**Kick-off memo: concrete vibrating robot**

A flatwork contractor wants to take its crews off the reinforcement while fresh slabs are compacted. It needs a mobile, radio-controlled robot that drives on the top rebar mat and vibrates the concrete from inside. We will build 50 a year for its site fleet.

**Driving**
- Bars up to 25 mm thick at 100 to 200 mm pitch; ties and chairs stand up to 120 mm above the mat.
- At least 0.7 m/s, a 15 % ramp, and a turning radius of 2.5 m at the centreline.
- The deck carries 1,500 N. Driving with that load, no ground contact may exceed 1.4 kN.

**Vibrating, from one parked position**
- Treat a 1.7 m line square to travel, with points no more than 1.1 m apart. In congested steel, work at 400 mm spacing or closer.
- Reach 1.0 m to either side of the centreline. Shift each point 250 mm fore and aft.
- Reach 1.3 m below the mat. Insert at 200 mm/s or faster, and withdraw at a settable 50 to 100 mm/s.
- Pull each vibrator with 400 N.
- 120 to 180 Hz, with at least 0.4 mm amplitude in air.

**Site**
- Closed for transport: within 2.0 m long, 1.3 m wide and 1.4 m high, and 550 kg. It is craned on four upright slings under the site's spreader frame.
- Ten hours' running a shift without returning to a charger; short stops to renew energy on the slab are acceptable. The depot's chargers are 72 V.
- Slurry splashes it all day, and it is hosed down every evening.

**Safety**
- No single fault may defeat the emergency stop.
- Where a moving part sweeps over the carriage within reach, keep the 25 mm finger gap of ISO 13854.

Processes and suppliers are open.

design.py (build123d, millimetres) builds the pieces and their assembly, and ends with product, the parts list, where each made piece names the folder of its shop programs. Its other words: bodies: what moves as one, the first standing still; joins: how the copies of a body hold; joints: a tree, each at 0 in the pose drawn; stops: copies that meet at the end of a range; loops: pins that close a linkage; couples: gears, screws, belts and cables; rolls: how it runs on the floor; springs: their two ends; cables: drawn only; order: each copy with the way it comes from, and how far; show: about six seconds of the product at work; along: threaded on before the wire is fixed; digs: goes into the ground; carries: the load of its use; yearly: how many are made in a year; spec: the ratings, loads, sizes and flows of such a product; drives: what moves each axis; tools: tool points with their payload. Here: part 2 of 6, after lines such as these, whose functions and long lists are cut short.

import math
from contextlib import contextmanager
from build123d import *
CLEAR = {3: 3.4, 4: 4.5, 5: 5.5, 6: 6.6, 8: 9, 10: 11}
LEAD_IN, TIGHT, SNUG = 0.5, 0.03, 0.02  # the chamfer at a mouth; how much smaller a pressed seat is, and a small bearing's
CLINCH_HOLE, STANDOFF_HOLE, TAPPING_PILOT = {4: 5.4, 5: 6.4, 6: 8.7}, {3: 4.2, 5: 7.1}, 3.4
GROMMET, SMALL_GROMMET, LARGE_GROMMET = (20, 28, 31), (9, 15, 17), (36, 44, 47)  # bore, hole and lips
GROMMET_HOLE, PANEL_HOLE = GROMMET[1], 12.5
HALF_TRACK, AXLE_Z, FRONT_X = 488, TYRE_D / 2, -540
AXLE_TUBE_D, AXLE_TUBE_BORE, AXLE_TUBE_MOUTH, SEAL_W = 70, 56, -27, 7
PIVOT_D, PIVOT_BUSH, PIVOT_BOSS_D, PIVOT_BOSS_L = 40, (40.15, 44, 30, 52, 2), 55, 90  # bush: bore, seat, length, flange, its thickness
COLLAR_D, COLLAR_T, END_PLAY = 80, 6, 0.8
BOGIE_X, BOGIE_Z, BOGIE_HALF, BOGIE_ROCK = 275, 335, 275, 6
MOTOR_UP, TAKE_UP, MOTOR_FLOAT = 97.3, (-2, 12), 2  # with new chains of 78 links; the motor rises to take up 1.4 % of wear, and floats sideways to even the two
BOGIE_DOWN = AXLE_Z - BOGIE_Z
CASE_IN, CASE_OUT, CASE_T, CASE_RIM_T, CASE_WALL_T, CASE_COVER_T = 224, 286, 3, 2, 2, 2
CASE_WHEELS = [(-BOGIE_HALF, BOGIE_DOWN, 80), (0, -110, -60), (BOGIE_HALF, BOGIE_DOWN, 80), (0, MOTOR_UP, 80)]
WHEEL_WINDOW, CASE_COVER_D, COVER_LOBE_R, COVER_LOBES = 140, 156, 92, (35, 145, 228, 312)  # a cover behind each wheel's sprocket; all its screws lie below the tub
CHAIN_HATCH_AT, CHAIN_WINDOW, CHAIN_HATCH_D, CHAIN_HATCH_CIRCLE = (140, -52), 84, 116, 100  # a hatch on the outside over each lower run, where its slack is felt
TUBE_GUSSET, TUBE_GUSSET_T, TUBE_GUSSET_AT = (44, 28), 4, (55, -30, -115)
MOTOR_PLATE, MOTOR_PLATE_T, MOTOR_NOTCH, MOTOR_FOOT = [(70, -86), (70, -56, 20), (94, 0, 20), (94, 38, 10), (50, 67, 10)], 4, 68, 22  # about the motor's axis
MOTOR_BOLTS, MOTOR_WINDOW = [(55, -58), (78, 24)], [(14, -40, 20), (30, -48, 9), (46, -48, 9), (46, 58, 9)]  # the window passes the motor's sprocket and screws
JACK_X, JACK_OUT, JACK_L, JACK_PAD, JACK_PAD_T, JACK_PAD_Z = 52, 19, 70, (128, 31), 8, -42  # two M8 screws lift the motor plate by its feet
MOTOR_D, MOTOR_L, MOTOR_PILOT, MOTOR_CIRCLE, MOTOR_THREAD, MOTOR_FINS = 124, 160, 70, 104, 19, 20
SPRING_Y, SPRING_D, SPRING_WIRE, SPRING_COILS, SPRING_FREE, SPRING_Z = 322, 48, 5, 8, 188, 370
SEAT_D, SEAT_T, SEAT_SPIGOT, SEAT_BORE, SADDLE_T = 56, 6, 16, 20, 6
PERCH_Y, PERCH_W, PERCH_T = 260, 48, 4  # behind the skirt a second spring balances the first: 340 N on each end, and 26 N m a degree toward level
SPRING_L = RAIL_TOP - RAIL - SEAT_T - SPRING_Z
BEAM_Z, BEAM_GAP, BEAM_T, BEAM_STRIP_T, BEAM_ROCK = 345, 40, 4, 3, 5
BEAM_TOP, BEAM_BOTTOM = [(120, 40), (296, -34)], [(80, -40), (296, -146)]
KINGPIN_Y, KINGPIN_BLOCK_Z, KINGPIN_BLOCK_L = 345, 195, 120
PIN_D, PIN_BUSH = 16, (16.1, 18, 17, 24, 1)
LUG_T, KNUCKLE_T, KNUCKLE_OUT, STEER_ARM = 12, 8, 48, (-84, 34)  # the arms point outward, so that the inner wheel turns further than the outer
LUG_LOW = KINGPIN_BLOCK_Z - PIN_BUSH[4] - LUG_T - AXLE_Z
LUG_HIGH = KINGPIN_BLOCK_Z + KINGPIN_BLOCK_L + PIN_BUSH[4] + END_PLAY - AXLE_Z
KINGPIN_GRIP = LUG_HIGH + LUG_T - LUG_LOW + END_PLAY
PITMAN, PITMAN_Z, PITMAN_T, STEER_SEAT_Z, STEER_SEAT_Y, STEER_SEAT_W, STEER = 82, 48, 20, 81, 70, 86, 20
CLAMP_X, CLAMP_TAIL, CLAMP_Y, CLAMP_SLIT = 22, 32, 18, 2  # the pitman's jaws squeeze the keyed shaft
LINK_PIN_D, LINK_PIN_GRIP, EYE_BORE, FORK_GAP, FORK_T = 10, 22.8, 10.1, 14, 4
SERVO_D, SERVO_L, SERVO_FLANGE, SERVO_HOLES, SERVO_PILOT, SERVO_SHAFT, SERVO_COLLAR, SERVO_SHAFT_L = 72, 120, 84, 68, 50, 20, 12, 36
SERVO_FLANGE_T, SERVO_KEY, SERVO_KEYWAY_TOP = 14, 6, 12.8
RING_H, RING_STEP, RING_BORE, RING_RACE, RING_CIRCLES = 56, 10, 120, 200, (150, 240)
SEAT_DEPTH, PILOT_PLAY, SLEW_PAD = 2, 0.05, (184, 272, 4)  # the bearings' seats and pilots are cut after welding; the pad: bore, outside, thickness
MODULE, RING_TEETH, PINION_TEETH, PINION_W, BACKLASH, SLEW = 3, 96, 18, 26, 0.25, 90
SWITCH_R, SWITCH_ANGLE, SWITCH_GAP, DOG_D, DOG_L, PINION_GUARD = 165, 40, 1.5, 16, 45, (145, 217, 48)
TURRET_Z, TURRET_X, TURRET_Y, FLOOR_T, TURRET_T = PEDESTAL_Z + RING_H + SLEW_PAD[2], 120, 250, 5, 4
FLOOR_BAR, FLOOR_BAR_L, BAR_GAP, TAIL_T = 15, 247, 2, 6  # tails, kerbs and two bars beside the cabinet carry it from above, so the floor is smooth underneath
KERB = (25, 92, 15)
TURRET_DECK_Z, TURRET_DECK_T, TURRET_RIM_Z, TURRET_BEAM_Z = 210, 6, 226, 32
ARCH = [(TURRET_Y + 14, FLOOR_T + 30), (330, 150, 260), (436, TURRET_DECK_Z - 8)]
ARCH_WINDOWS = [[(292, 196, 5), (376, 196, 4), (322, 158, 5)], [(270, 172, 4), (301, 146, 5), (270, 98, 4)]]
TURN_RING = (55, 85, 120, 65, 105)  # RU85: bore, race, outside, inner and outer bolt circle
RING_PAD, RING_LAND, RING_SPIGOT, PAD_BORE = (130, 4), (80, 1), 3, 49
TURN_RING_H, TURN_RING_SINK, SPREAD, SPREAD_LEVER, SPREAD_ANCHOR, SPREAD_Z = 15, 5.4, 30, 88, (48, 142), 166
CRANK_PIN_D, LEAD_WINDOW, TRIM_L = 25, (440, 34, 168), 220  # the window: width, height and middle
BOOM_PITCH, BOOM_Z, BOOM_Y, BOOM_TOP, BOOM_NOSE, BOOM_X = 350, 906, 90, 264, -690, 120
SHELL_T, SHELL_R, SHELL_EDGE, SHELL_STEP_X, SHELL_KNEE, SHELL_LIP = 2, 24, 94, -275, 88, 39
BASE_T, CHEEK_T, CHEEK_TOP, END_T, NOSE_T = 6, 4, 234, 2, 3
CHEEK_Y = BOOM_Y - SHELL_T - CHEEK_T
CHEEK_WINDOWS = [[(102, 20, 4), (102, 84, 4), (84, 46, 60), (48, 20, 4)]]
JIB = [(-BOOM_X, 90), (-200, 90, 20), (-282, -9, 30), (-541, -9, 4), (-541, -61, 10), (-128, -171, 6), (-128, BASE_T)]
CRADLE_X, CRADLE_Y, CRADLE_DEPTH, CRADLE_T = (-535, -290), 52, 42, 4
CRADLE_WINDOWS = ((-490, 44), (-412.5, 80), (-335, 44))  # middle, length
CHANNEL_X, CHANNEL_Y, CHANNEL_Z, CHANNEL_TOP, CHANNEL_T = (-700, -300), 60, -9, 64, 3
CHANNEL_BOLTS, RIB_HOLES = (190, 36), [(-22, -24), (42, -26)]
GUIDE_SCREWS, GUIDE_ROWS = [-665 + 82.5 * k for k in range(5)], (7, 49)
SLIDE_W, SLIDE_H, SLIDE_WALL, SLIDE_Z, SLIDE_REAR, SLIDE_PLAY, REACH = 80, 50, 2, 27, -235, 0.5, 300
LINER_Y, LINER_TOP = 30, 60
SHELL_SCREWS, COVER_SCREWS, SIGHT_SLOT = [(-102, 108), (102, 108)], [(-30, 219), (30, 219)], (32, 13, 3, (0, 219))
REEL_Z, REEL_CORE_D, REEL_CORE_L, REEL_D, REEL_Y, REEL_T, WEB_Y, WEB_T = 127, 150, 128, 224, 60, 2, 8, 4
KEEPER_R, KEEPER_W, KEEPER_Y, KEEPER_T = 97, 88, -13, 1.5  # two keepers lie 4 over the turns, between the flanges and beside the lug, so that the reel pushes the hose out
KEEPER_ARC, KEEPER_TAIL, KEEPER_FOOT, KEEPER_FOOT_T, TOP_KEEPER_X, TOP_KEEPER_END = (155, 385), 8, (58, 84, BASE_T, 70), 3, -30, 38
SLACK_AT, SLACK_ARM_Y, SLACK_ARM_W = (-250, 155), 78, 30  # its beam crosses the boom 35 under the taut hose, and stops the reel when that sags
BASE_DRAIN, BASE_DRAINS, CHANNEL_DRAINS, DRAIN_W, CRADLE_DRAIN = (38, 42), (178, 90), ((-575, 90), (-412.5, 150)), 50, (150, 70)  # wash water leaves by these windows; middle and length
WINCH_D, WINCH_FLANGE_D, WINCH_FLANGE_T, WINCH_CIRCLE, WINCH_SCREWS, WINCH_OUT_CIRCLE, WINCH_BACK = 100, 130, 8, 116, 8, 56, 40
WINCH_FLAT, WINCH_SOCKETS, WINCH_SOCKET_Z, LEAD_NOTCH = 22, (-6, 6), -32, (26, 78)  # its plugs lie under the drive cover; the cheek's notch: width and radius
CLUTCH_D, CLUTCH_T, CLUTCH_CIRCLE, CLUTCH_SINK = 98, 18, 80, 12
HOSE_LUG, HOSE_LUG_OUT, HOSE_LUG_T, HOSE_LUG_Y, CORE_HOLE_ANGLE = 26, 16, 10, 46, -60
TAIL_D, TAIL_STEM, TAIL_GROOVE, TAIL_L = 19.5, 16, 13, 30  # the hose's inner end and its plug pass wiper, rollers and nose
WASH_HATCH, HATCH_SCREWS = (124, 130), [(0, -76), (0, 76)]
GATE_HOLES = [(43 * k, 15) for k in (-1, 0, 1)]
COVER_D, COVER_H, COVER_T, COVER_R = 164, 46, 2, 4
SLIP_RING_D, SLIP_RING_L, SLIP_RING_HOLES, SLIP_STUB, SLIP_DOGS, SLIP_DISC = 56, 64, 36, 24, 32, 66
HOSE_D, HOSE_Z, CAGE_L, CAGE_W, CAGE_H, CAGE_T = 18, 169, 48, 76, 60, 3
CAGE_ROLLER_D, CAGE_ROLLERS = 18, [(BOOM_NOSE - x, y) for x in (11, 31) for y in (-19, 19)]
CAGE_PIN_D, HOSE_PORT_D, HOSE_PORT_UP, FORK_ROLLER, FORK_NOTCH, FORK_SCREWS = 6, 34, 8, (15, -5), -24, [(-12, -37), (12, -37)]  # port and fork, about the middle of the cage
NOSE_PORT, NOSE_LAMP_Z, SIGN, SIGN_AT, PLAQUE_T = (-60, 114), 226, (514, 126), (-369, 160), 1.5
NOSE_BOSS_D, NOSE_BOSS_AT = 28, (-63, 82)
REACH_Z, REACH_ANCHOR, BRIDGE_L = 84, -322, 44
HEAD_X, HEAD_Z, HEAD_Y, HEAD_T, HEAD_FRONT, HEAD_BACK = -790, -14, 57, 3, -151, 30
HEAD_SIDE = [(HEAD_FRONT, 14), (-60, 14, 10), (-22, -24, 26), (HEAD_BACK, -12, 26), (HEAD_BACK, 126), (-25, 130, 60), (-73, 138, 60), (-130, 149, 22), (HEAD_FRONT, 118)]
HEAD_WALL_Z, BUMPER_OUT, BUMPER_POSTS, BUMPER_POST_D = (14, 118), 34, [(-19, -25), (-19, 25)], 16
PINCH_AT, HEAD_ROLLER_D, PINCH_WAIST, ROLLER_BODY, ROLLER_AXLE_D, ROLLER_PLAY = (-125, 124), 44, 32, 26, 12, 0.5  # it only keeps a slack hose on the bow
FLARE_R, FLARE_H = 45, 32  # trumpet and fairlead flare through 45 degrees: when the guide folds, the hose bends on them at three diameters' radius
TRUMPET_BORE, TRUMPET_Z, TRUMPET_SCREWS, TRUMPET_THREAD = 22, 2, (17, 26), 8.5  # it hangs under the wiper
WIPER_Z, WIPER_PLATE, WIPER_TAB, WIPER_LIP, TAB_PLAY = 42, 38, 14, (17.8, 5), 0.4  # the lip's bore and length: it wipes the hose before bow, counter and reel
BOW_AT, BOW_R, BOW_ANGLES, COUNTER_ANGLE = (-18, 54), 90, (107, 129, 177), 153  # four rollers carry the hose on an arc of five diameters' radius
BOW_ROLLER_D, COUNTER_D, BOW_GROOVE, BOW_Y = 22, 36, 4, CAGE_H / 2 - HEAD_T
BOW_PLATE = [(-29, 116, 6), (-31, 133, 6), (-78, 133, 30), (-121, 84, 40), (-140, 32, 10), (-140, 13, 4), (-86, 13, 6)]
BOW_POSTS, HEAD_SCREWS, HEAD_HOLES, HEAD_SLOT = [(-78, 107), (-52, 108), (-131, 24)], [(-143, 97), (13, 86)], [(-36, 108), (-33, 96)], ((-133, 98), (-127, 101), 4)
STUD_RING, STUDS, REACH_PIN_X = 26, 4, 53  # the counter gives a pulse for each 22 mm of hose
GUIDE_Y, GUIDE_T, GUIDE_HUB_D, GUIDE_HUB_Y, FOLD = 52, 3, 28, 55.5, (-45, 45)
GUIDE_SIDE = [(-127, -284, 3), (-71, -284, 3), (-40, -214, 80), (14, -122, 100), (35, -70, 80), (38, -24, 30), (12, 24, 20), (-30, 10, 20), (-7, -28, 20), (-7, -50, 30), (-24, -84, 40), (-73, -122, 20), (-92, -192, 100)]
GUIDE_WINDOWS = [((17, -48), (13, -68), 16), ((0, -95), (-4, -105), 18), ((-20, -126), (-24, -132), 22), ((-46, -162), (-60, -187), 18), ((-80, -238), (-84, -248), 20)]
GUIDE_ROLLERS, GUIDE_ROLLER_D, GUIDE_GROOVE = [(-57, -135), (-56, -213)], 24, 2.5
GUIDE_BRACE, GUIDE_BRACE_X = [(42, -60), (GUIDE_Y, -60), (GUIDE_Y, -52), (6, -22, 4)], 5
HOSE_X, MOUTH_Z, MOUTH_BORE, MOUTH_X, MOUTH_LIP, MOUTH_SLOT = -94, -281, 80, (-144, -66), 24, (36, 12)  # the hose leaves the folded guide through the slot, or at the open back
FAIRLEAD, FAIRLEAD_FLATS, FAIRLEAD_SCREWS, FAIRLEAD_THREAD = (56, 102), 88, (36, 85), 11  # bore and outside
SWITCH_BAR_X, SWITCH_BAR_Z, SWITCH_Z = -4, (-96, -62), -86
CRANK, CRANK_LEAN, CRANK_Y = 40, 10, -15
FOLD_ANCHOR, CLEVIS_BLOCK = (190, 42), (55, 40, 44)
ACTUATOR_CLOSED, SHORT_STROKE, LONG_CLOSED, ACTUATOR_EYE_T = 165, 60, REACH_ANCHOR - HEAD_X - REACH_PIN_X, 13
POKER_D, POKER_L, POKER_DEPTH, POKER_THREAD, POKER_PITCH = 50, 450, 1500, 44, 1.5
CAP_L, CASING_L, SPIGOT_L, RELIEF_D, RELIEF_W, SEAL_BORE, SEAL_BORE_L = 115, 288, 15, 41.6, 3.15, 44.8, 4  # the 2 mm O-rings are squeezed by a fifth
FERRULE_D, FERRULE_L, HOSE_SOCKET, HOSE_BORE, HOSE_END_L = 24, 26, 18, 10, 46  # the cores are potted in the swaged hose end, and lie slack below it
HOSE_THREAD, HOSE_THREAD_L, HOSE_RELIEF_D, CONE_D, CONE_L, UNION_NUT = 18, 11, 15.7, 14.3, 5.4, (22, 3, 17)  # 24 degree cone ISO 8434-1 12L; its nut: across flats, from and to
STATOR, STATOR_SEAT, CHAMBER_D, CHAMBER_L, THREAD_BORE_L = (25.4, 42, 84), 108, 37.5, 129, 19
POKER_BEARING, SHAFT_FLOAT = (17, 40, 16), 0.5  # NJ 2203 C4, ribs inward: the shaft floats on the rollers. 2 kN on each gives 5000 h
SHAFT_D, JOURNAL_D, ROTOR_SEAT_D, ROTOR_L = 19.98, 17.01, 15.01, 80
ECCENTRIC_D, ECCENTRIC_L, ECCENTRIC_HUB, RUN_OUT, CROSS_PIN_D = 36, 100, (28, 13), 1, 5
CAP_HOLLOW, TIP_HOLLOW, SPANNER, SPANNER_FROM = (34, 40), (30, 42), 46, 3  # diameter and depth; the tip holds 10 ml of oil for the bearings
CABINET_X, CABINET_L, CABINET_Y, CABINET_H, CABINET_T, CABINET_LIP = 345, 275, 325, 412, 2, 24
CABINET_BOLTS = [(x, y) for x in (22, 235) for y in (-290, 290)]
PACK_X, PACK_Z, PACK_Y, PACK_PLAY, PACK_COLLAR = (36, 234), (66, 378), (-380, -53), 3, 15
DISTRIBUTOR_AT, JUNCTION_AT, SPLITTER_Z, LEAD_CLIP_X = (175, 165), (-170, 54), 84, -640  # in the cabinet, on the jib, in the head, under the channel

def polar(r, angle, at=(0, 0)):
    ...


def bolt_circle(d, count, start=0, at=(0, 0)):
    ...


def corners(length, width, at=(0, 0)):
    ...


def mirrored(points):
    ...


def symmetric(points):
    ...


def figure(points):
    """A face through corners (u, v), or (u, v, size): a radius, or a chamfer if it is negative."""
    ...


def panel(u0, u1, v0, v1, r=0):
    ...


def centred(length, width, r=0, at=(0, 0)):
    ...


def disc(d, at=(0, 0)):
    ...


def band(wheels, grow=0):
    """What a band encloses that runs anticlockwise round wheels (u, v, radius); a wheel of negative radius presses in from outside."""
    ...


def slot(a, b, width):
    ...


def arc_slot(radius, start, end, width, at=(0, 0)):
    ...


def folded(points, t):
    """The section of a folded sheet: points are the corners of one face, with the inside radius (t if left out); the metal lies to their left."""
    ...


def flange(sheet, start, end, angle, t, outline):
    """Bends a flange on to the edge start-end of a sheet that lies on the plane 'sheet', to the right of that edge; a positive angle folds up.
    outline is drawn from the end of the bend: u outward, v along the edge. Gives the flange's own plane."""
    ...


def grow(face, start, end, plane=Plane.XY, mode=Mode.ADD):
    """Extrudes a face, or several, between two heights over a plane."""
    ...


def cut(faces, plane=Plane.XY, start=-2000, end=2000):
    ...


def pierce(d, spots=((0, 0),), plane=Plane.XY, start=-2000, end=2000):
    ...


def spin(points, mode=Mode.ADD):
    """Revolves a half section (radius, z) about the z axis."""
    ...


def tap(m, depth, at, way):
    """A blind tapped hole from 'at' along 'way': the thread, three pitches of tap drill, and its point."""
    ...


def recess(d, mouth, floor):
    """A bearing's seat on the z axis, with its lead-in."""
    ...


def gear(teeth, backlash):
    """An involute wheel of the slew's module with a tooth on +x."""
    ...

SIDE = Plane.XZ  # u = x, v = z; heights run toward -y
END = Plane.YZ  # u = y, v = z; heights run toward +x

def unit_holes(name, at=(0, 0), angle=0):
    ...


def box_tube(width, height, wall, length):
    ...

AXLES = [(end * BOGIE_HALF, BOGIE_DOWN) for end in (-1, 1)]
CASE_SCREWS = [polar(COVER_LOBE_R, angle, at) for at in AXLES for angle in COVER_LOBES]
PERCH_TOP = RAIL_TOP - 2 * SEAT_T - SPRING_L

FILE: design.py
def make_jack_pad():
    with BuildPart() as pad:
        length, width = JACK_PAD
        grow(figure(symmetric([(length / 2, 0), (length / 2, width, 8)])), 0, JACK_PAD_T)
        pierce(8, symmetric([(JACK_X, JACK_OUT)]))
    return pad.part


def make_motor_plate():
    with BuildPart() as plate:  # it slides on the chain case, so that both chains run straight from sprocket to sprocket
        (side, foot), notch = MOTOR_PLATE[0], MOTOR_NOTCH / 2
        grow(figure(symmetric(MOTOR_PLATE)), 0, MOTOR_PLATE_T)
        cut(figure(symmetric([(notch, foot - 1), (notch, notch - MOTOR_UP - TAKE_UP[0], 20)])))
        for start in (-side, notch):
            flange(Plane.XY, (start, foot), (start + side - notch, foot), 90, MOTOR_PLATE_T, panel(0, MOTOR_FOOT, 0, side - notch))
        pierce(MOTOR_PILOT + 0.3)
        pierce(CLEAR[8], bolt_circle(MOTOR_CIRCLE, 4, 45))
        cut([slot(*((x, z - lift) for lift in TAKE_UP), CLEAR[10] + 2 * MOTOR_FLOAT) for x, z in symmetric(MOTOR_BOLTS)])
    return plate.part


def cover_outline(at=(0, 0)):
    return band([wheel for angle in COVER_LOBES for wheel in ((*polar(COVER_LOBE_R, angle, at), 8), (*at, CASE_COVER_D / 2))])


def make_case_wall():
    with BuildPart() as wall:  # it closes the chain case to a box
        grow([band(CASE_WHEELS, -CASE_RIM_T / 2), *map(cover_outline, AXLES)], 0, CASE_WALL_T)
        pierce(WHEEL_WINDOW, AXLES)
        pierce(PIVOT_BOSS_D + 0.4)
        pierce(CLINCH_HOLE[5], CASE_SCREWS)
    return wall.part


def make_tube_gusset():
    with BuildPart() as gusset:
        foot, leg = TUBE_GUSSET
        grow(figure([(0, 0), (foot, 0), (foot, 5), (5, leg), (0, leg)]), -TUBE_GUSSET_T / 2, TUBE_GUSSET_T / 2)
    return gusset.part


def make_case_cover():
    with BuildPart() as cover:  # bedded in liquid gasket
        grow(cover_outline(), 0, CASE_COVER_T)
        pierce(CLEAR[5], [polar(COVER_LOBE_R, angle) for angle in COVER_LOBES])
    return cover.part


def make_chain_hatch():
    with BuildPart() as hatch:  # bedded in liquid gasket
        grow(disc(CHAIN_HATCH_D), 0, CASE_COVER_T)
        pierce(CLEAR[5], bolt_circle(CHAIN_HATCH_CIRCLE, 3, 30))
    return hatch.part


def make_spring_perch():
    with BuildPart() as perch:
        grow(panel(-PERCH_W / 2, PERCH_W / 2, 0, PERCH_TOP - AXLE_Z), 0, PERCH_T)
        cut(Pos(BOGIE_HALF, -BOGIE_DOWN) * band(CASE_WHEELS))
    return perch.part


def make_saddle():
    with BuildPart() as saddle:
        top = SPRING_Z - SEAT_T - AXLE_Z
        grow(figure(symmetric([(40, 12, 2), (40, 30, 10), (20, top)])), 0, SADDLE_T)
        pierce(AXLE_TUBE_D + 0.2)
    return saddle.part


def make_spring_seat():
    with BuildPart() as seat:
        spigot, bore = SPRING_D / 2 - SPRING_WIRE - 1, SEAT_BORE / 2
        spin([(bore, 0), (SEAT_D / 2, 0), (SEAT_D / 2, SEAT_T, -LEAD_IN), (spigot, SEAT_T), (spigot, SEAT_T + SEAT_SPIGOT, -3), (bore, SEAT_T + SEAT_SPIGOT)])
    return seat.part


def make_bogie_spring():
    with BuildPart() as spring:
        grow(disc(SPRING_D), 0, SPRING_L)
        pierce(SPRING_D - 2 * SPRING_WIRE)
    return spring.part


# ---- Front axle -----------------------------------------------------------------------------------------------------
BEAM_END = KINGPIN_Y - BEAM_GAP / 2


def make_beam_plate():
    with BuildPart() as plate:
        edge = [(*p, 2 * BEAM_STRIP_T) for p in BEAM_BOTTOM] + [(KINGPIN_Y + 5, BEAM_BOTTOM[1][1], 4), (KINGPIN_Y + 5, BEAM_TOP[1][1], 4)] + [(*p, 2 * BEAM_STRIP_T) for p in BEAM_TOP[::-1]]
        grow(figure(symmetric(edge)), 0, BEAM_T)
        pierce(PIVOT_BOSS_D + 0.4)
    return plate.part


def make_beam_top():
    with BuildPart() as strip:
        grow(folded(symmetric([(BEAM_END, BEAM_TOP[1][1]), *BEAM_TOP[::-1]]), BEAM_STRIP_T), -BEAM_GAP / 2, BEAM_GAP / 2, END)
    return strip.part


def make_beam_bottom():
    with BuildPart() as strip:
        grow(folded(symmetric([(BEAM_END, BEAM_BOTTOM[1][1]), *BEAM_BOTTOM[::-1]])[::-1], BEAM_STRIP_T), -BEAM_GAP / 2, BEAM_GAP / 2, END)
        pierce(6)  # vent
    return strip.part


def make_kingpin_block():
    with BuildPart() as block:
        grow(centred(BEAM_GAP, BEAM_GAP), 0, KINGPIN_BLOCK_L)
        pierce(PIN_BUSH[1])
    return block.part


def make_steering_seat():
    with BuildPart() as seat:
        grow(folded(symmetric([(STEER_SEAT_Y, BEAM_TOP[0][1]), (STEER_SEAT_Y, STEER_SEAT_Z)]), BEAM_T), -STEER_SEAT_W / 2, STEER_SEAT_W / 2, END)
        pierce(SERVO_PILOT + 0.3)
        pierce(CLINCH_HOLE[6], corners(SERVO_HOLES, SERVO_HOLES))
        pierce(14, [(CLAMP_X, PITMAN_Z + PITMAN_T / 2)], SIDE, start=0)  # for the pitman's screw
    return seat.part


def pitman_blank():
    half = [(CLAMP_TAIL, CLAMP_Y, 2), (-20, CLAMP_Y, 60), (-PITMAN - 16, 15, 13)]
    grow(figure(half + [(x, -y, r) for x, y, r in half[::-1]]), 0, PITMAN_T)
    pierce(SERVO_SHAFT)


def make_pitman():
    with BuildPart() as arm:
        pitman_blank()
        cut(panel(0, SERVO_KEYWAY_TOP, -SERVO_KEY / 2, SERVO_KEY / 2))
        pierce(LINK_PIN_D, [(-PITMAN, 0)])
        pierce(8, [(CLAMP_X, PITMAN_T / 2)], SIDE)
        pierce(CLEAR[8], [(CLAMP_X, PITMAN_T / 2)], SIDE, start=0)
        cut(panel(0, CLAMP_TAIL + 1, -CLAMP_SLIT / 2, CLAMP_SLIT / 2))
    return arm.part


def make_knuckle_web():
    with BuildPart() as web:
        grow(figure(symmetric([(46, -46, 30), (46, 40, 40), (36, LUG_HIGH + LUG_T + 2, 4)])), 0, KNUCKLE_T)
        grow(panel(-34, 34, LUG_LOW - 2, -40, 4), 0, KNUCKLE_T)
        pierce(AXLE_TUBE_D + 0.4)
    return web.part


def make_lower_lug():
    with BuildPart() as lug:
        grow(figure(symmetric([(18, -20, 14), (28, KNUCKLE_OUT)])), 0, LUG_T)
        pierce(PIN_D)
    return lug.part


def make_steering_arm():
    with BuildPart() as arm:
        x, y = STEER_ARM
        grow(figure([(18, -20, 14), (28, KNUCKLE_OUT), (x - 15, KNUCKLE_OUT, 13), (x - 15, y - 10, 13), (-14, -20, 30)]), 0, LUG_T)
        pierce(PIN_D)
        pierce(LINK_PIN_D, [STEER_ARM])
    return arm.part


def headed_pin(d, grip, groove_d, groove_w, head=3):
    """A pin under a head on z = 0, with the groove of a DIN 6799 clip beyond its grip."""
    r, end = d / 2 - 0.025, -grip - groove_w - 3
    return [(0, head), (d / 2 + head, head, -LEAD_IN), (d / 2 + head, 0), (r, 0), (r, -grip), (groove_d / 2, -grip), (groove_d / 2, -grip - groove_w), (r, -grip - groove_w), (r, end, -1), (0, end)]


def make_kingpin():
    with BuildPart() as pin:
        spin(headed_pin(PIN_D, KINGPIN_GRIP, 12, 1.35))
    return pin.part


def make_link_pin():
    with BuildPart() as pin:
        spin(headed_pin(LINK_PIN_D, LINK_PIN_GRIP, 8, 1.1))
    return pin.part


# ---- Turret ---------------------------------------------------------------------------------------------------------
WING_Y, TURRET_IN = BOOM_PITCH + BOOM_Y, TURRET_X - TURRET_T
DECK_UNDER = TURRET_DECK_Z - TURRET_DECK_T
RING_BOLTS = bolt_circle(RING_CIRCLES[1], 6, 30)
INNER_BOLTS, OUTER_BOLTS = (bolt_circle(d, 8, 22.5) for d in TURN_RING[3:])


def make_pinion():
    with BuildPart() as pinion:
        grow(gear(PINION_TEETH, BACKLASH), 0, PINION_W)
        pierce(SERVO_SHAFT)
        cut(panel(0, SERVO_KEYWAY_TOP, -SERVO_KEY / 2, SERVO_KEY / 2))
    return pinion.part


def make_turret_floor():
    with BuildPart() as floor:
        front, side, step, rear = -TURRET_X - 4, TURRET_Y + 4, CABINET_X - BAR_GAP - KERB[0] - 4, CABINET_X - BAR_GAP + FLOOR_BAR_L + 4
        half = [(front, side, 4), (step, side, 10), (step, side + KERB[1], 6), (rear, side + KERB[1], 6)]
        grow(figure(half + [(x, -y, r) for x, y, r in half[::-1]]), 0, FLOOR_T)
        pierce(RING_BORE - 10)
        pierce(CLEAR[10], RING_BOLTS)
        cut([centred(180, 66, 15, (0, s * 186)) for s in (-1, 1)] + [centred(140, 170, 20, (240, s * 120)) for s in (-1, 1)])
        cut([centred(180, 210, 20, (CABINET_X + 130, s * 125)) for s in (-1, 1)])
        pierce(CLEAR[6], [(CABINET_X + x, y) for x, y in CABINET_BOLTS])
    return floor.part


def make_floor_bar():
    with BuildPart() as bar:
        grow(centred(FLOOR_BAR, FLOOR_BAR), 0, FLOOR_BAR_L, END)
    return bar.part


def make_kerb():
    with BuildPart() as kerb:
        width, length, height = KERB
        grow(centred(width, height), -length / 2, length / 2, END)
    return kerb.part


def make_slew_pad():
    with BuildPart() as pad:  # its spigot centres the turret in the slewing ring's gear
        (bore, outside, t), spigot = SLEW_PAD, (RING_RACE - PILOT_PLAY) / 2
        spin([(bore / 2, 0), (outside / 2, 0), (outside / 2, -t), (spigot, -t), (spigot, -2 * t, -LEAD_IN), (bore / 2, -2 * t)])
        pierce(CLEAR[10], RING_BOLTS)
    return pad.part


def cross_plate():
    """The outline across the turret, with the arched brackets that carry the outer booms."""
    grow(figure(symmetric([(TURRET_Y, FLOOR_T), (TURRET_Y, ARCH[0][1] - 10), *ARCH, (WING_Y, ARCH[2][1]), (WING_Y, TURRET_RIM_Z, 2), (TURRET_Y + 10, TURRET_RIM_Z, 2),
                           (TURRET_Y + 10, TURRET_DECK_Z + 4, 2)])), 0, TURRET_T)
    cut([figure(side) for window in ARCH_WINDOWS for side in (window, mirrored(window))])


def make_turret_front():
    with BuildPart() as plate:
        cross_plate()
        pierce(70, [(-180, 76), (180, 76)])
        cut(figure(symmetric([(128, TURRET_BEAM_Z, 10), (128, 110, 20), (90, 168, 20)])))
        cut([centred(76, 50, 10, (y, 158)) for y in (-184, 184)])
    return plate.part


def make_turret_back():
    with BuildPart() as plate:
        cross_plate()
        cut(centred(*LEAD_WINDOW[:2], 12, (0, LEAD_WINDOW[2])))
        cut(centred(400, 30, 12, (0, TURRET_BEAM_Z + 2)))
    return plate.part


def make_turret_side():
    with BuildPart() as plate:
        grow(panel(-TURRET_IN, TURRET_IN, FLOOR_T, DECK_UNDER), 0, TURRET_T)
        cut(figure([(-92, 76, 5), (-44, TURRET_BEAM_Z, 5), (98, TURRET_BEAM_Z, 5), (98, 188, 5), (-92, 188, 5)]))
        pierce(12, [(-86, 42)])
    return plate.part


def make_turret_tail():
    with BuildPart() as plate:
        grow(figure([(TURRET_X, FLOOR_T), (CABINET_X - BAR_GAP, FLOOR_T), (CABINET_X - BAR_GAP, TURRET_BEAM_Z - 10, 4), (222, TURRET_BEAM_Z, 20), (140, 130, 10), (TURRET_X, 130)]), 0, TAIL_T)
        cut(band([(160, 52, 14), (152, 76, 6)]))
    return plate.part


def make_turret_deck():
    with BuildPart() as deck:
        grow(centred(2 * TURRET_IN, 2 * (WING_Y - TURRET_T)), 0, TURRET_DECK_T)
        pierce(LARGE_GROMMET[1], [(0, side * BOOM_PITCH) for side in (-1, 0, 1)])
        pierce(CLEAR[5], OUTER_BOLTS)
        pierce(CRANK_PIN_D + 0.4, [(SPREAD_LEVER, 0)])
        pierce(LINK_PIN_D + 0.2, [(SPREAD_ANCHOR[0], side * SPREAD_ANCHOR[1]) for side in (-1, 1)])
        cut([centred(44, 28, 8, spot) for spot in RING_BOLTS])  # for the driver
        for side in (-1, 1):
            at = (0, side * BOOM_PITCH)
            pierce(CLEAR[5], [(x, at[1] + y) for x, y in INNER_BOLTS])
            cut(arc_slot(SPREAD_LEVER, side, -side * (SPREAD + 1), CRANK_PIN_D + 2, at))
            cut(centred(170, 76, 15, (0, side * 212)))
    return deck.part


def make_turret_rim():
    with BuildPart() as rim:
        grow(panel(-TURRET_IN, TURRET_IN, DECK_UNDER - 2, TURRET_RIM_Z), 0, TURRET_T)
    return rim.part


def make_slew_dog():
    with BuildPart() as dog:  # the slew's end switches sense it
        grow(disc(DOG_D), -DOG_L, 0)
    return dog.part


def make_ring_pad():
    with BuildPart() as pad:  # its spigot centres the inner ring, and its land keeps the outer ring clear
        (outside, t), (land, rise), spigot = RING_PAD, RING_LAND, (TURN_RING[0] - PILOT_PLAY) / 2
        top = t + rise + RING_SPIGOT
        spin([(PAD_BORE / 2, 0), (outside / 2, 0), (outside / 2, t), (land / 2, t), (land / 2, t + rise), (spigot, t + rise), (spigot, top, -LEAD_IN), (PAD_BORE / 2, top)])
        pierce(CLEAR[5], INNER_BOLTS)
    return pad.part


def make_plinth():
    with BuildPart() as plinth:
        bore, outside, height = TURN_RING[0] / 2, TURN_RING[2] / 2 - 1, BOOM_Z - TURRET_Z - TURRET_DECK_Z
        spin([(bore, 0, -1), (outside, 0, -LEAD_IN), (outside, height, -LEAD_IN), (bore, height, -1)])
        pierce(CLEAR[5], OUTER_BOLTS)
    return plinth.part


def hanging_pin(drop, spigot):
    """A pin that is welded into a plate above z = 0; an actuator's eye sits 'drop' lower, over a DIN 6799 clip."""
    r, shoulder = LINK_PIN_D / 2 - 0.025, -drop + ACTUATOR_EYE_T / 2 + 0.2
    groove = shoulder - ACTUATOR_EYE_T - 0.4
    return [(0, spigot), (LINK_PIN_D / 2, spigot, -LEAD_IN), (LINK_PIN_D / 2, 0), (CRANK_PIN_D / 2, 0), (CRANK_PIN_D / 2, shoulder), (r, shoulder),
            (r, groove), (4, groove), (4, groove - 1.1), (r, groove - 1.1), (r, groove - 4, -1), (0, groove - 4)]


def make_crank_pin():
    with BuildPart() as pin:
        spin(hanging_pin(BOOM_Z - SEAT_DEPTH - TURRET_Z - SPREAD_Z, BASE_T + SEAT_DEPTH - 1))
    return pin.part


def make_anchor_pin():
    with BuildPart() as pin:
        spin(hanging_pin(DECK_UNDER - SPREAD_Z, TURRET_DECK_T - 1))
    return pin.part


# ---- Boom -----------------------------------------------------------------------------------------------------------
WINCH_BOLTS = bolt_circle(WINCH_CIRCLE, WINCH_SCREWS, 22.5, (0, REEL_Z))


def make_boom_base():
    with BuildPart() as base:
        grow(centred(2 * BOOM_X + 4, 2 * BOOM_Y + 4, 4), -SEAT_DEPTH, BASE_T)
        recess(TURN_RING[2] + PILOT_PLAY, -SEAT_DEPTH, 0)
        pierce(TURN_RING[1] + 3)
        pierce(5, OUTER_BOLTS)
        pierce(LINK_PIN_D + 0.2, [(SPREAD_LEVER, 0)])
        cut([centred(*BASE_DRAIN, 10, spot) for spot in corners(*BASE_DRAINS)])
    return base.part


def cheek(front):
    grow(figure([(BOOM_X, BASE_T), (BOOM_X, CHEEK_TOP, 4), (-BOOM_X, CHEEK_TOP, 4), *front]), 0, CHEEK_T)
    pierce(WINCH_D + 0.4, [(0, REEL_Z)])
    cut([figure(side) for window in CHEEK_WINDOWS for side in (window, mirrored(window))])
    cut([arc_slot(COVER_D / 2 + 5, start, end, 10, (0, REEL_Z)) for start, end in ((208, 248), (258, 282), (292, 332))])
    pierce(4, WINCH_BOLTS + SHELL_SCREWS + COVER_SCREWS)
    cut(centred(*SIGHT_SLOT))


def make_cheek():
    with BuildPart() as plate:
        cheek([(-BOOM_X, BASE_T)])
        cut(panel(-LEAD_NOTCH[0] / 2, LEAD_NOTCH[0] / 2, REEL_Z - LEAD_NOTCH[1], REEL_Z, 4))
    return plate.part


def make_jib():
    with BuildPart() as plate:
        cheek(JIB)
        pierce(18, [(-345, -88)])
        pierce(CLEAR[5], unit_holes("Junction box", JUNCTION_AT))
        cut([slot((-205, -98), (-160, -98), 24), slot((-235, -40), (-160, -40), 24)])
    return plate.part


def make_reel_gate():
    with BuildPart() as gate:
        grow(figure(symmetric([(CHEEK_Y, BASE_T), (CHEEK_Y, 170), (CHEEK_Y - 16, 170, 3), (CHEEK_Y - 16, 24, 6)])), 0, END_T)
        pierce(CLEAR[4], GATE_HOLES)
    return gate.part


def make_boom_end():
    with BuildPart() as end:
        top = BOOM_TOP - SHELL_T - 1
        grow(figure(symmetric([(CHEEK_Y, BASE_T), (CHEEK_Y, top, SHELL_R - 3)])), 0, END_T)
        cut(centred(*WASH_HATCH, 10, (0, REEL_Z)))
        pierce(CLINCH_HOLE[5], [(y, REEL_Z + z) for y, z in HATCH_SCREWS])
    return end.part


def make_wash_hatch():
    with BuildPart() as hatch:  # behind it the reel is hosed down, and the hose is unplugged
        grow(centred(WASH_HATCH[0] + 16, WASH_HATCH[1] + 40, 10), 0, END_T)
        pierce(CLEAR[5], HATCH_SCREWS)
    return hatch.part


def make_cradle():
    with BuildPart() as cradle:
        half = (CRADLE_X[1] - CRADLE_X[0]) / 2
        middle = sum(CRADLE_X) / 2
        grow(folded([(CHEEK_Y, 0), (-CRADLE_Y, 0), (-CRADLE_Y, -CRADLE_DEPTH)], CRADLE_T), -half, half, END)
        cut([centred(length, 16, 5, (x - middle, -26)) for x, length in CRADLE_WINDOWS], SIDE)
        pierce(CLINCH_HOLE[6], corners(*CHANNEL_BOLTS))
        cut(centred(*CRADLE_DRAIN, 20))
    return cradle.part


def make_cradle_rib():
    with BuildPart() as rib:
        inner = CRADLE_T - CRADLE_Y
        grow(figure([(inner, -CRADLE_T, -6), (inner, -CRADLE_DEPTH), (CHEEK_Y, -CRADLE_DEPTH - 8), (CHEEK_Y, -CRADLE_T)]), 0, CRADLE_T)
        pierce(SMALL_GROMMET[1], RIB_HOLES)
    return rib.part


def channel_bolts():
    return corners(*CHANNEL_BOLTS, (sum(CRADLE_X) / 2, 0))


def make_channel():
    with BuildPart() as channel:
        grow(folded(symmetric([(-CHANNEL_Y, CHANNEL_TOP), (-CHANNEL_Y, CHANNEL_Z)]), CHANNEL_T), *CHANNEL_X, END)
        pierce(CLEAR[5], [(x, z) for x in GUIDE_SCREWS for z in GUIDE_ROWS], SIDE)
        pierce(CLEAR[6], channel_bolts())
        pierce(CLINCH_HOLE[5], [(LEAD_CLIP_X, 0)])
        cut([centred(length, DRAIN_W, 12, (x, 0)) for x, length in CHANNEL_DRAINS])
    return channel.part


def make_bridge():
    with BuildPart() as bridge:
        grow(centred(BRIDGE_L, 2 * (CHANNEL_Y - CHANNEL_T)), 0, CHANNEL_T)
    return bridge.part


def make_actuator_lug():
    with BuildPart() as lug:
        foot = REACH_Z - CHANNEL_TOP
        grow(figure(symmetric([(13, -foot), (11, 13, 9)])), 0, FORK_T)
        pierce(LINK_PIN_D + 0.2)
    return lug.part


def make_liner():
    with BuildPart() as liner:
        half, back, foot = (CHANNEL_X[1] - CHANNEL_X[0]) / 2, CHANNEL_Y - CHANNEL_T, CHANNEL_Z + CHANNEL_T
        low, high, floor = SLIDE_Z - SLIDE_H / 2 - SLIDE_PLAY, SLIDE_Z + SLIDE_H / 2 + SLIDE_PLAY, SLIDE_W / 2 + SLIDE_PLAY
        grow(figure([(LINER_Y, foot), (back, foot, -3), (back, LINER_TOP), (LINER_Y, LINER_TOP), (LINER_Y, high), (floor, high), (floor, low), (LINER_Y, low)]), -half, half, END)
        pierce(5, [(x - sum(CHANNEL_X) / 2, z) for x in GUIDE_SCREWS for z in GUIDE_ROWS], SIDE)
    return liner.part


def make_shell():
    with BuildPart() as shell:
        lip = CHANNEL_Y + SHELL_T
        grow(folded(symmetric([(lip, SHELL_LIP), (lip, CHANNEL_TOP), (BOOM_Y, SHELL_KNEE), (BOOM_Y, BOOM_TOP, SHELL_R)]), SHELL_T), BOOM_NOSE, BOOM_X, END)
        notch = WINCH_FLANGE_D / 2 + 3
        cut(panel(SHELL_STEP_X, BOOM_X + 1, 0, SHELL_EDGE), SIDE)
        cut(slot((0, 0), (0, REEL_Z), 2 * notch), SIDE)
        pierce(CLEAR[5], [(x, GUIDE_ROWS[1]) for x in GUIDE_SCREWS], SIDE)
        pierce(CLEAR[4], SHELL_SCREWS + COVER_SCREWS, SIDE)
        cut(centred(*SIGHT_SLOT), SIDE)
    return shell.part


def make_nose():
    with BuildPart() as nose:
        side = BOOM_Y - SHELL_T
        grow(figure(symmetric([(26, REACH_Z + 24, 10), (26, SHELL_KNEE + 2, 3), (side, SHELL_KNEE + 2), (side, BOOM_TOP - SHELL_T, SHELL_R)])), 0, NOSE_T)
        pierce(CLEAR[5], unit_holes("Boom lamp", (0, NOSE_LAMP_Z)) + [(y, HOSE_Z + z) for y, z in FORK_SCREWS])
        pierce(8, [(0, NOSE_LAMP_Z)])
        pierce(GROMMET_HOLE, [NOSE_PORT])
        pierce(HOSE_PORT_D, [(0, HOSE_Z + HOSE_PORT_UP)])
    return nose.part

def make_nose_boss():
    with BuildPart() as boss:
        grow(disc(NOSE_BOSS_D), 0, NOSE_T)
    return boss.part


def make_cage():
    with BuildPart() as cage:
        grow(folded([(0, CAGE_H / 2), (-CAGE_L, CAGE_H / 2), (-CAGE_L, -CAGE_H / 2), (0, -CAGE_H / 2)], CAGE_T), -CAGE_W / 2, CAGE_W / 2, SIDE)
        cut(centred(50, 40, 8), END)
        pierce(CAGE_PIN_D + 0.2, [(x - BOOM_NOSE, y) for x, y in CAGE_ROLLERS])
    return cage.part


def make_roller_fork():
    with BuildPart() as fork:  # its roller lifts the taut hose clear of the nose and the cage
        (x, z), half, foot = FORK_ROLLER, CAGE_H / 2, FORK_SCREWS[0][1]
        grow(folded([(x + 11, half), (0, half), (0, -half), (x + 11, -half)], CAGE_T), foot - 11, z + 12)
        cut(panel(-1, 2 * CAGE_T + 1, FORK_NOTCH, CAGE_H), SIDE)
        pierce(CAGE_PIN_D + 0.2, [FORK_ROLLER], SIDE)
        pierce(CLINCH_HOLE[5], FORK_SCREWS, END)
    return fork.part


def make_cage_gusset():
    with BuildPart() as gusset:
        grow(figure([(0, 0), (-40, 0), (-40, -5), (-5, -30), (0, -30)]), 0, CAGE_T)
        cut(figure([(-7, -6, 1.5), (-26, -6, 1.5), (-7, -20, 1.5)]))
    return gusset.part


def make_cage_roller():
    with BuildPart() as roller:
        half, bore = CAGE_H / 2 - CAGE_T - ROLLER_PLAY, CAGE_PIN_D / 2 + 0.1
        spin([(bore, -half), (CAGE_ROLLER_D / 2, -half, -1), (CAGE_ROLLER_D / 2, half, -1), (bore, half)])
    return roller.part


def make_sign():
    with BuildPart() as sign:
        grow(centred(*SIGN, 14), 0, PLAQUE_T)
    return sign.part


def make_reel_core():
    with BuildPart() as core:
        grow(disc(REEL_CORE_D), -REEL_CORE_L / 2, REEL_CORE_L / 2)
        pierce(REEL_CORE_D - 2 * REEL_T)
        pierce(SMALL_GROMMET[1], [(0, HOSE_LUG_Y)], END, 0)
    return core.part


def make_hose_lug():
    with BuildPart() as lug:  # its set screw sits in the groove of the hose's tail
        half = HOSE_LUG / 2
        grow(figure([(-half, -half), (HOSE_LUG_OUT, -half, 8), (HOSE_LUG_OUT, half, 8), (-half, half)]), -HOSE_LUG_T, 0)
        pierce(TAIL_STEM + 0.2)
        pierce(6, [(0, -HOSE_LUG_T / 2)], END, 0)
    return lug.part


def make_reel_flange():
    with BuildPart() as plate:
        grow(disc(REEL_D), 0, REEL_T)
        pierce(REEL_CORE_D + 0.4)
        pierce(8, bolt_circle((REEL_D + REEL_CORE_D) / 2, 16))  # too small for a finger
    return plate.part


def make_reel_web():
    with BuildPart() as web:
        grow(disc(REEL_CORE_D - 2 * REEL_T - 0.3), 0, WEB_T)
        pierce(6.2, bolt_circle(SLIP_DOGS, 2))
        pierce(CLEAR[6], bolt_circle(CLUTCH_CIRCLE, 4))
        pierce(22, bolt_circle(112, 8, 22.5))
    return web.part


def make_keeper():
    with BuildPart() as keeper:  # the empty reel drops in between its ends
        start, end = KEEPER_ARC
        revolve(Rot(0, 0, start) * (Plane.XZ * panel(KEEPER_R, KEEPER_R + KEEPER_T, -KEEPER_W / 2, KEEPER_W / 2)), Axis.Z, end - start)
        extrude(keeper.faces().sort_by(SortBy.AREA)[:2], KEEPER_TAIL)
    return keeper.part


def make_keeper_foot():
    with BuildPart() as foot:
        grow(panel(*KEEPER_FOOT), -KEEPER_FOOT_T / 2, KEEPER_FOOT_T / 2, SIDE)
        pierce(2 * (KEEPER_R + KEEPER_T), [(0, REEL_Z)], SIDE)
    return foot.part


def make_top_keeper():
    with BuildPart() as keeper:  # it hangs from the shell's roof
        corner = (KEEPER_R * math.tan(math.radians(90 - TOP_KEEPER_END) / 2), KEEPER_R, KEEPER_R)
        tip = polar(KEEPER_TAIL, TOP_KEEPER_END - 90, polar(KEEPER_R, TOP_KEEPER_END))
        grow(folded([(TOP_KEEPER_X, BOOM_TOP - SHELL_T - REEL_Z), (TOP_KEEPER_X, KEEPER_R), corner, tip], SHELL_T), -KEEPER_W / 2, KEEPER_W / 2, SIDE)
    return keeper.part


def make_slack_arm():
    with BuildPart() as arm:
        (x, z), half = SLACK_AT, SLACK_ARM_W / 2
        grow(figure([(x - 20, z - half, 4), (-BOOM_X, z - 3 * half), (-BOOM_X, z + half), (x - 20, z + half, 4)]), 0, END_T)
        pierce(CLEAR[5], unit_holes("Slack switch", SLACK_AT))
    return arm.part


def make_root_plate():
    with BuildPart() as plate:
        grow(disc(WINCH_FLANGE_D + 2), 0, END_T)
        pierce(CLEAR[4], bolt_circle(WINCH_CIRCLE, WINCH_SCREWS, 22.5))
        pierce(CLEAR[5], bolt_circle(SLIP_RING_HOLES, 2))
    return plate.part


def make_drive_cover():
    with BuildPart() as cover:
        r = COVER_D / 2
        spin([(0, COVER_H), (r, COVER_H, COVER_R + COVER_T), (r, 0), (r - COVER_T, 0), (r - COVER_T, COVER_H - COVER_T, COVER_R), (0, COVER_H - COVER_T)])
    return cover.part


def make_cover_ear():
    with BuildPart() as ear:
        holes = [(x, z - REEL_Z) for x, z in COVER_SCREWS]
        grow(figure(symmetric([(holes[1][0] + 10, 0), (holes[1][0] + 10, holes[1][1] + 10, 9)])), 0, COVER_T)
        pierce(COVER_D)
        pierce(CLEAR[4], holes)
        cut(Pos(0, -REEL_Z) * centred(*SIGHT_SLOT))
    return ear.part


# ---- Head and guide -------------------------------------------------------------------------------------------------
CRANK_PIN = polar(CRANK, 90 + CRANK_LEAN)
SLIDE_FRONT = HEAD_BACK + HEAD_T
SLIDE_L = SLIDE_REAR - HEAD_X - SLIDE_FRONT
CLEVIS_SCREWS = [(FOLD_ANCHOR[0] + x, CRANK_Y) for x in (21, 37)]
BOW_ROLLERS = [polar(BOW_R - (HOSE_D + BOW_ROLLER_D) / 2 + BOW_GROOVE, angle, BOW_AT) for angle in BOW_ANGLES]
WIPER_X = BOW_AT[0] - BOW_R
COUNTER_AT = polar(BOW_R - (HOSE_D + COUNTER_D) / 2 + BOW_GROOVE, COUNTER_ANGLE, BOW_AT)
SENSOR_AT = polar(-STUD_RING / 2, COUNTER_ANGLE, COUNTER_AT)
GUIDE_PIN_GRIP = 2 * (HEAD_Y + HEAD_T) + END_PLAY


def make_slide():
    with BuildPart() as slide:
        box_tube(SLIDE_W, SLIDE_H, SLIDE_WALL, SLIDE_L)
        pierce(CLEAR[6], [(x - SLIDE_FRONT - SLIDE_L / 2, y) for x, y in CLEVIS_SCREWS], start=0)
    return slide.part


def head_side():
    grow(figure(HEAD_SIDE), 0, HEAD_T)
    pierce(PIN_D)
    pierce(20, [CRANK_PIN])  # for the crank's pin
    pierce(CLEAR[6], [PINCH_AT, *BOW_POSTS])
    pierce(4, HEAD_SCREWS)
    pierce(CLEAR[4], HEAD_HOLES)
    cut(slot(*HEAD_SLOT))


def make_head_near_side():
    with BuildPart() as plate:
        head_side()
    return plate.part


def make_head_far_side():
    with BuildPart() as plate:
        head_side()
        pierce(12, [SENSOR_AT])
    return plate.part


def make_head_back():
    with BuildPart() as wall:
        z = SLIDE_Z - HEAD_Z
        grow(figure(symmetric([(HEAD_Y + HEAD_T, HEAD_WALL_Z[0] - 2, -14), (HEAD_Y + HEAD_T, HEAD_SIDE[4][1])])), 0, HEAD_T)  # the guide swings past its lower corners
        cut(centred(SLIDE_W - 2 * SLIDE_WALL - 2, SLIDE_H - 2 * SLIDE_WALL - 2, 3, (0, z)))
        pierce(CLEAR[5], unit_holes("Splitter", (0, SPLITTER_Z)))
    return wall.part


def make_head_front():
    with BuildPart() as wall:
        grow(panel(-HEAD_Y, HEAD_Y, *HEAD_WALL_Z), 0, HEAD_T)
    return wall.part


def make_bumper_tab():
    with BuildPart() as tab:
        grow(figure([(0, HEAD_Y), (-BUMPER_OUT, 36, 12), (-BUMPER_OUT, -36, 12), (0, -HEAD_Y)]), 0, HEAD_T)
    return tab.part


def make_bumper_post():
    with BuildPart() as post:
        grow(disc(BUMPER_POST_D), 0, HEAD_WALL_Z[1] - HEAD_WALL_Z[0] - 2 * HEAD_T)
        pierce(BUMPER_POST_D - 4)
    return post.part


def roller_axle(half):
    spin([(0, -half), (ROLLER_AXLE_D / 2, -half, -LEAD_IN), (ROLLER_AXLE_D / 2, half, -LEAD_IN), (0, half)])
    for side in (-1, 1):
        tap(6, 11, (0, 0, side * half), (0, 0, -side))


def make_head_axle():
    with BuildPart() as pin:
        roller_axle(HEAD_Y)
    return pin.part


def make_guide_axle():
    with BuildPart() as pin:
        roller_axle(GUIDE_Y)
    return pin.part


def make_pinch_roller():
    with BuildPart() as roller:
        half, bore, rim = HEAD_Y - ROLLER_PLAY, ROLLER_AXLE_D / 2 + 0.1, HEAD_ROLLER_D / 2
        side = [(PINCH_WAIST / 2, 3), (rim, 14), (rim, ROLLER_BODY, -1), (8.5, ROLLER_BODY), (8.5, half, -LEAD_IN), (bore, half)]
        spin(side + [(p[0], -p[1], *p[2:]) for p in side[::-1]])
    return roller.part


def make_bow_plate():
    with BuildPart() as plate:
        grow(figure(BOW_PLATE), 0, HEAD_T)
        pierce(CAGE_PIN_D + 0.2, [*BOW_ROLLERS, COUNTER_AT])
        pierce(PANEL_HOLE, [SENSOR_AT])
        cut(centred(WIPER_TAB + TAB_PLAY, HEAD_T + TAB_PLAY, at=(WIPER_X, WIPER_Z)))
        pierce(CLEAR[4], [(WIPER_X, TRUMPET_Z + z) for z in TRUMPET_SCREWS])
    return plate.part


def make_wiper_plate():
    with BuildPart() as plate:  # its tabs lie in the bow plates
        grow(centred(WIPER_PLATE, 2 * BOW_Y - TAB_PLAY, 3), 0, HEAD_T)
        grow(centred(WIPER_TAB, CAGE_H, 1), 0, HEAD_T)
        pierce(GROMMET_HOLE)
    return plate.part


def make_bow_post():
    with BuildPart() as post:
        grow(disc(ROLLER_AXLE_D), 0, HEAD_Y - BOW_Y - HEAD_T)
        tap(6, 11, (0, 0, 0), (0, 0, 1))
    return post.part


def grooved_roller(d, groove=BOW_GROOVE, wall=BOW_Y, pin=CAGE_PIN_D):
    half = wall - ROLLER_PLAY
    side = [(d / 2 - groove, 3), (d / 2, 11), (d / 2, half, -LEAD_IN), (pin / 2 + 0.1, half)]
    spin(side + [(p[0], -p[1], *p[2:]) for p in side[::-1]])


def make_bow_roller():
    with BuildPart() as roller:
        grooved_roller(BOW_ROLLER_D)
    return roller.part


def make_measuring_roller():
    with BuildPart() as roller:
        grooved_roller(COUNTER_D)
        for spot in bolt_circle(STUD_RING, STUDS, 45):  # for the steel studs that the counter senses
            tap(5, 8.5, (*spot, BOW_Y - ROLLER_PLAY), (0, 0, -1))
    return roller.part


def flared_ring(bore, outside):
    """It stands on z = 0, and its bore widens downward."""
    grow(disc(outside), 0, FLARE_H)
    throat = panel(0, bore / 2 + FLARE_R / 2, 0, FLARE_H) - disc(2 * FLARE_R, (bore / 2 + FLARE_R, FLARE_H))
    revolve(Plane.XZ * throat, Axis.Z, mode=Mode.SUBTRACT)


def make_trumpet():
    with BuildPart() as trumpet:
        flared_ring(TRUMPET_BORE, 2 * BOW_Y)
        for side in (-1, 1):
            for z in TRUMPET_SCREWS:
                tap(4, TRUMPET_THREAD, (0, side * BOW_Y, z), (0, -side, 0))
    return trumpet.part


def make_guide_roller():
    with BuildPart() as roller:
        grooved_roller(GUIDE_ROLLER_D, GUIDE_GROOVE, GUIDE_Y, ROLLER_AXLE_D)
    return roller.part


def make_guide_brace():
    with BuildPart() as brace:
        grow(figure([(0, -33, 4), *symmetric(GUIDE_BRACE)]), 0, GUIDE_T)
    return brace.part


def make_guide_side():
    with BuildPart() as plate:
        grow(figure(GUIDE_SIDE), 0, GUIDE_T)
        pierce(GUIDE_HUB_D + 0.3)
        cut([slot(*window) for window in GUIDE_WINDOWS])
        pierce(CLEAR[6], GUIDE_ROLLERS)
    return plate.part


def make_guide_hub():
    with BuildPart() as hub:
        bore = PIN_BUSH[1] / 2
        spin([(bore, -GUIDE_HUB_Y, -LEAD_IN), (GUIDE_HUB_D / 2, -GUIDE_HUB_Y), (GUIDE_HUB_D / 2, GUIDE_HUB_Y), (bore, GUIDE_HUB_Y, -LEAD_IN)])
    return hub.part


def make_crank():
    with BuildPart() as crank:
        grow(band([(0, 0, 20), (*CRANK_PIN, 11)]), 0, FORK_T)
        pierce(GUIDE_HUB_D + 0.3)
        pierce(LINK_PIN_D + 0.2, [CRANK_PIN])
    return crank.part


def make_guide_pin():
    with BuildPart() as pin:
        spin(headed_pin(PIN_D, GUIDE_PIN_GRIP, 12, 1.35))
    return pin.part


def make_switch_bar():
    with BuildPart() as bar:
        grow(panel(-GUIDE_Y, GUIDE_Y, *SWITCH_BAR_Z), 0, GUIDE_T)
        pierce(CLEAR[5], unit_holes("Home switch", (0, SWITCH_Z)))
        pierce(8, [(0, SWITCH_Z)])
    return bar.part


def make_mouth():
    with BuildPart() as mouth:
        grow(folded([(MOUTH_X[0] - HOSE_X, MOUTH_LIP), (MOUTH_X[0] - HOSE_X, 0), (MOUTH_X[1] - HOSE_X, 0)], GUIDE_T), -GUIDE_Y, GUIDE_Y, SIDE)
        pierce(MOUTH_BORE)
        cut(panel(-MOUTH_SLOT[0] / 2, MOUTH_SLOT[0] / 2, -5, MOUTH_SLOT[1], 4), END, end=0)
        pierce(CLEAR[4], corners(*FAIRLEAD_SCREWS))
    return mouth.part


def make_fairlead():
    with BuildPart() as ring:
        flared_ring(*FAIRLEAD)
        cut([centred(20, FAIRLEAD[1], 0, (side * (FAIRLEAD_FLATS / 2 + 10), 0)) for side in (-1, 1)])
        for spot in corners(*FAIRLEAD_SCREWS):
            tap(4, FAIRLEAD_THREAD, (*spot, 0), (0, 0, 1))
    return ring.part


def make_clevis_block():
    with BuildPart() as block:
        length, width, height = CLEVIS_BLOCK
        grow(panel(-10, length - 10, -width / 2, width / 2), -height / 2, height / 2)
        cut(figure([(-11, -FORK_GAP / 2), (13, -FORK_GAP / 2, 4), (13, FORK_GAP / 2, 4), (-11, FORK_GAP / 2)]))
        pierce(LINK_PIN_D - SNUG, plane=SIDE)
        for x, _ in CLEVIS_SCREWS:
            tap(6, 13, (x - FOLD_ANCHOR[0], 0, height / 2), (0, 0, -1))
    return block.part


# ---- Poker ----------------------------------------------------------------------------------------------------------
def spigot(way):
    """The threaded end of cap or tip from its shoulder on z = 0: the O-ring's groove, then M44 x 1.5."""
    return [(POKER_D / 2, 0), (RELIEF_D / 2, 0), (RELIEF_D / 2, way * RELIEF_W), (POKER_THREAD / 2, way * RELIEF_W), (POKER_THREAD / 2, way * SPIGOT_L, -1)]


def spanner_flats(way):
    cut([centred(10, POKER_D, 0, (side * (SPANNER / 2 + 5), 0)) for side in (-1, 1)], Plane.XY, *sorted((way * SPANNER_FROM, way * POKER_D)))


CAP_TOP, CONE_END = CAP_L - HOSE_END_L, CONE_D / 2 - CONE_L * math.tan(math.radians(12))


def make_poker_cap():
    with BuildPart() as cap:
        hollow, floor, stub, bore = CAP_HOLLOW[0] / 2, CAP_HOLLOW[1] - SPIGOT_L, CAP_TOP + HOSE_THREAD_L, HOSE_BORE / 2
        spin([(bore, stub - CONE_L), (CONE_END, stub - CONE_L), (CONE_D / 2, stub), (HOSE_THREAD / 2, stub, -1), (HOSE_THREAD / 2, CAP_TOP + RELIEF_W), (HOSE_RELIEF_D / 2, CAP_TOP + RELIEF_W),
              (HOSE_RELIEF_D / 2, CAP_TOP), (FERRULE_D / 2 + 1, CAP_TOP), (POKER_D / 2, 15), *spigot(-1), (hollow, -SPIGOT_L), (hollow, floor), (bore, floor)])
        spanner_flats(1)
    return cap.part


def make_poker_casing():
    with BuildPart() as casing:
        thread, mouth, top = POKER_THREAD / 2, SEAL_BORE / 2, -STATOR_SEAT - POKER_BEARING[2]
        stator, race = STATOR[1] / 2 - TIGHT, (POKER_BEARING[1] - SNUG) / 2
        end = [(POKER_D / 2, 0), (mouth, 0, -LEAD_IN), (mouth, -SEAL_BORE_L), (thread, -SEAL_BORE_L), (thread, -THREAD_BORE_L)]  # a plain bore for the O-ring, then the thread
        spin([*end, (stator, -THREAD_BORE_L), (stator, -STATOR_SEAT), (race, -STATOR_SEAT, -LEAD_IN), (race, top), (CHAMBER_D / 2, top), (CHAMBER_D / 2, top - CHAMBER_L),
              (race, top - CHAMBER_L), (race, THREAD_BORE_L - CASING_L, -LEAD_IN), *((r, -CASING_L - z, *more) for r, z, *more in end[::-1])])
    return casing.part


def make_poker_tip():
    with BuildPart() as tip:  # its collar backs the lower bearing's outer ring
        length, hollow, collar, top = POKER_L - CAP_L - CASING_L, TIP_HOLLOW[0] / 2, POKER_BEARING[1] / 2, THREAD_BORE_L - 0.2
        spin([(0, -length), (12, -length, 8), (POKER_D / 2, 30 - length, 30), *spigot(1), (collar, SPIGOT_L), (collar, top), (collar - 2.5, top), (hollow, top - 2.5),
              (hollow, top - TIP_HOLLOW[1]), (0, top - TIP_HOLLOW[1])])
        spanner_flats(-1)
    return tip.part


SHAFT_SHOULDER, ECCENTRIC_HALF = (CHAMBER_L - SHAFT_FLOAT) / 2, ECCENTRIC_L / 2 + ECCENTRIC_HUB[1]
CROSS_PIN_Z = -(ECCENTRIC_L + ECCENTRIC_HUB[1]) / 2


def make_poker_shaft():
    with BuildPart() as shaft:  # about the middle between its two bearings; the rotor overhangs the upper one
        shoulder, journal = SHAFT_SHOULDER, SHAFT_SHOULDER + POKER_BEARING[2]
        spin([(0, -journal), (JOURNAL_D / 2, -journal, -LEAD_IN), (JOURNAL_D / 2, -shoulder), (SHAFT_D / 2, -shoulder), (SHAFT_D / 2, shoulder), (JOURNAL_D / 2, shoulder),
              (JOURNAL_D / 2, journal + 2, -LEAD_IN), (ROTOR_SEAT_D / 2, journal + 2), (ROTOR_SEAT_D / 2, journal + 2 + ROTOR_L, -LEAD_IN), (0, journal + 2 + ROTOR_L)])
        pierce(CROSS_PIN_D, [(0, CROSS_PIN_Z)], END)
    return shaft.part


def make_eccentric():
    with BuildPart() as weight:
        bore, hub, half = (SHAFT_D + SNUG) / 2, ECCENTRIC_HUB[0] / 2, ECCENTRIC_L / 2
        side = [(ECCENTRIC_D / 2, half, -LEAD_IN), (hub, half), (hub, ECCENTRIC_HALF), (bore, ECCENTRIC_HALF, -LEAD_IN)]
        spin(side + [(p[0], -p[1], *p[2:]) for p in side[::-1]])
        cut(panel(0, ECCENTRIC_D, -ECCENTRIC_D, ECCENTRIC_D), start=-half - RUN_OUT, end=half + RUN_OUT)
        pierce(CROSS_PIN_D, [(0, CROSS_PIN_Z)], END)
    return weight.part


# ---- Cabinet --------------------------------------------------------------------------------------------------------
PARTITION_Y = PACK_Y[1] + 1
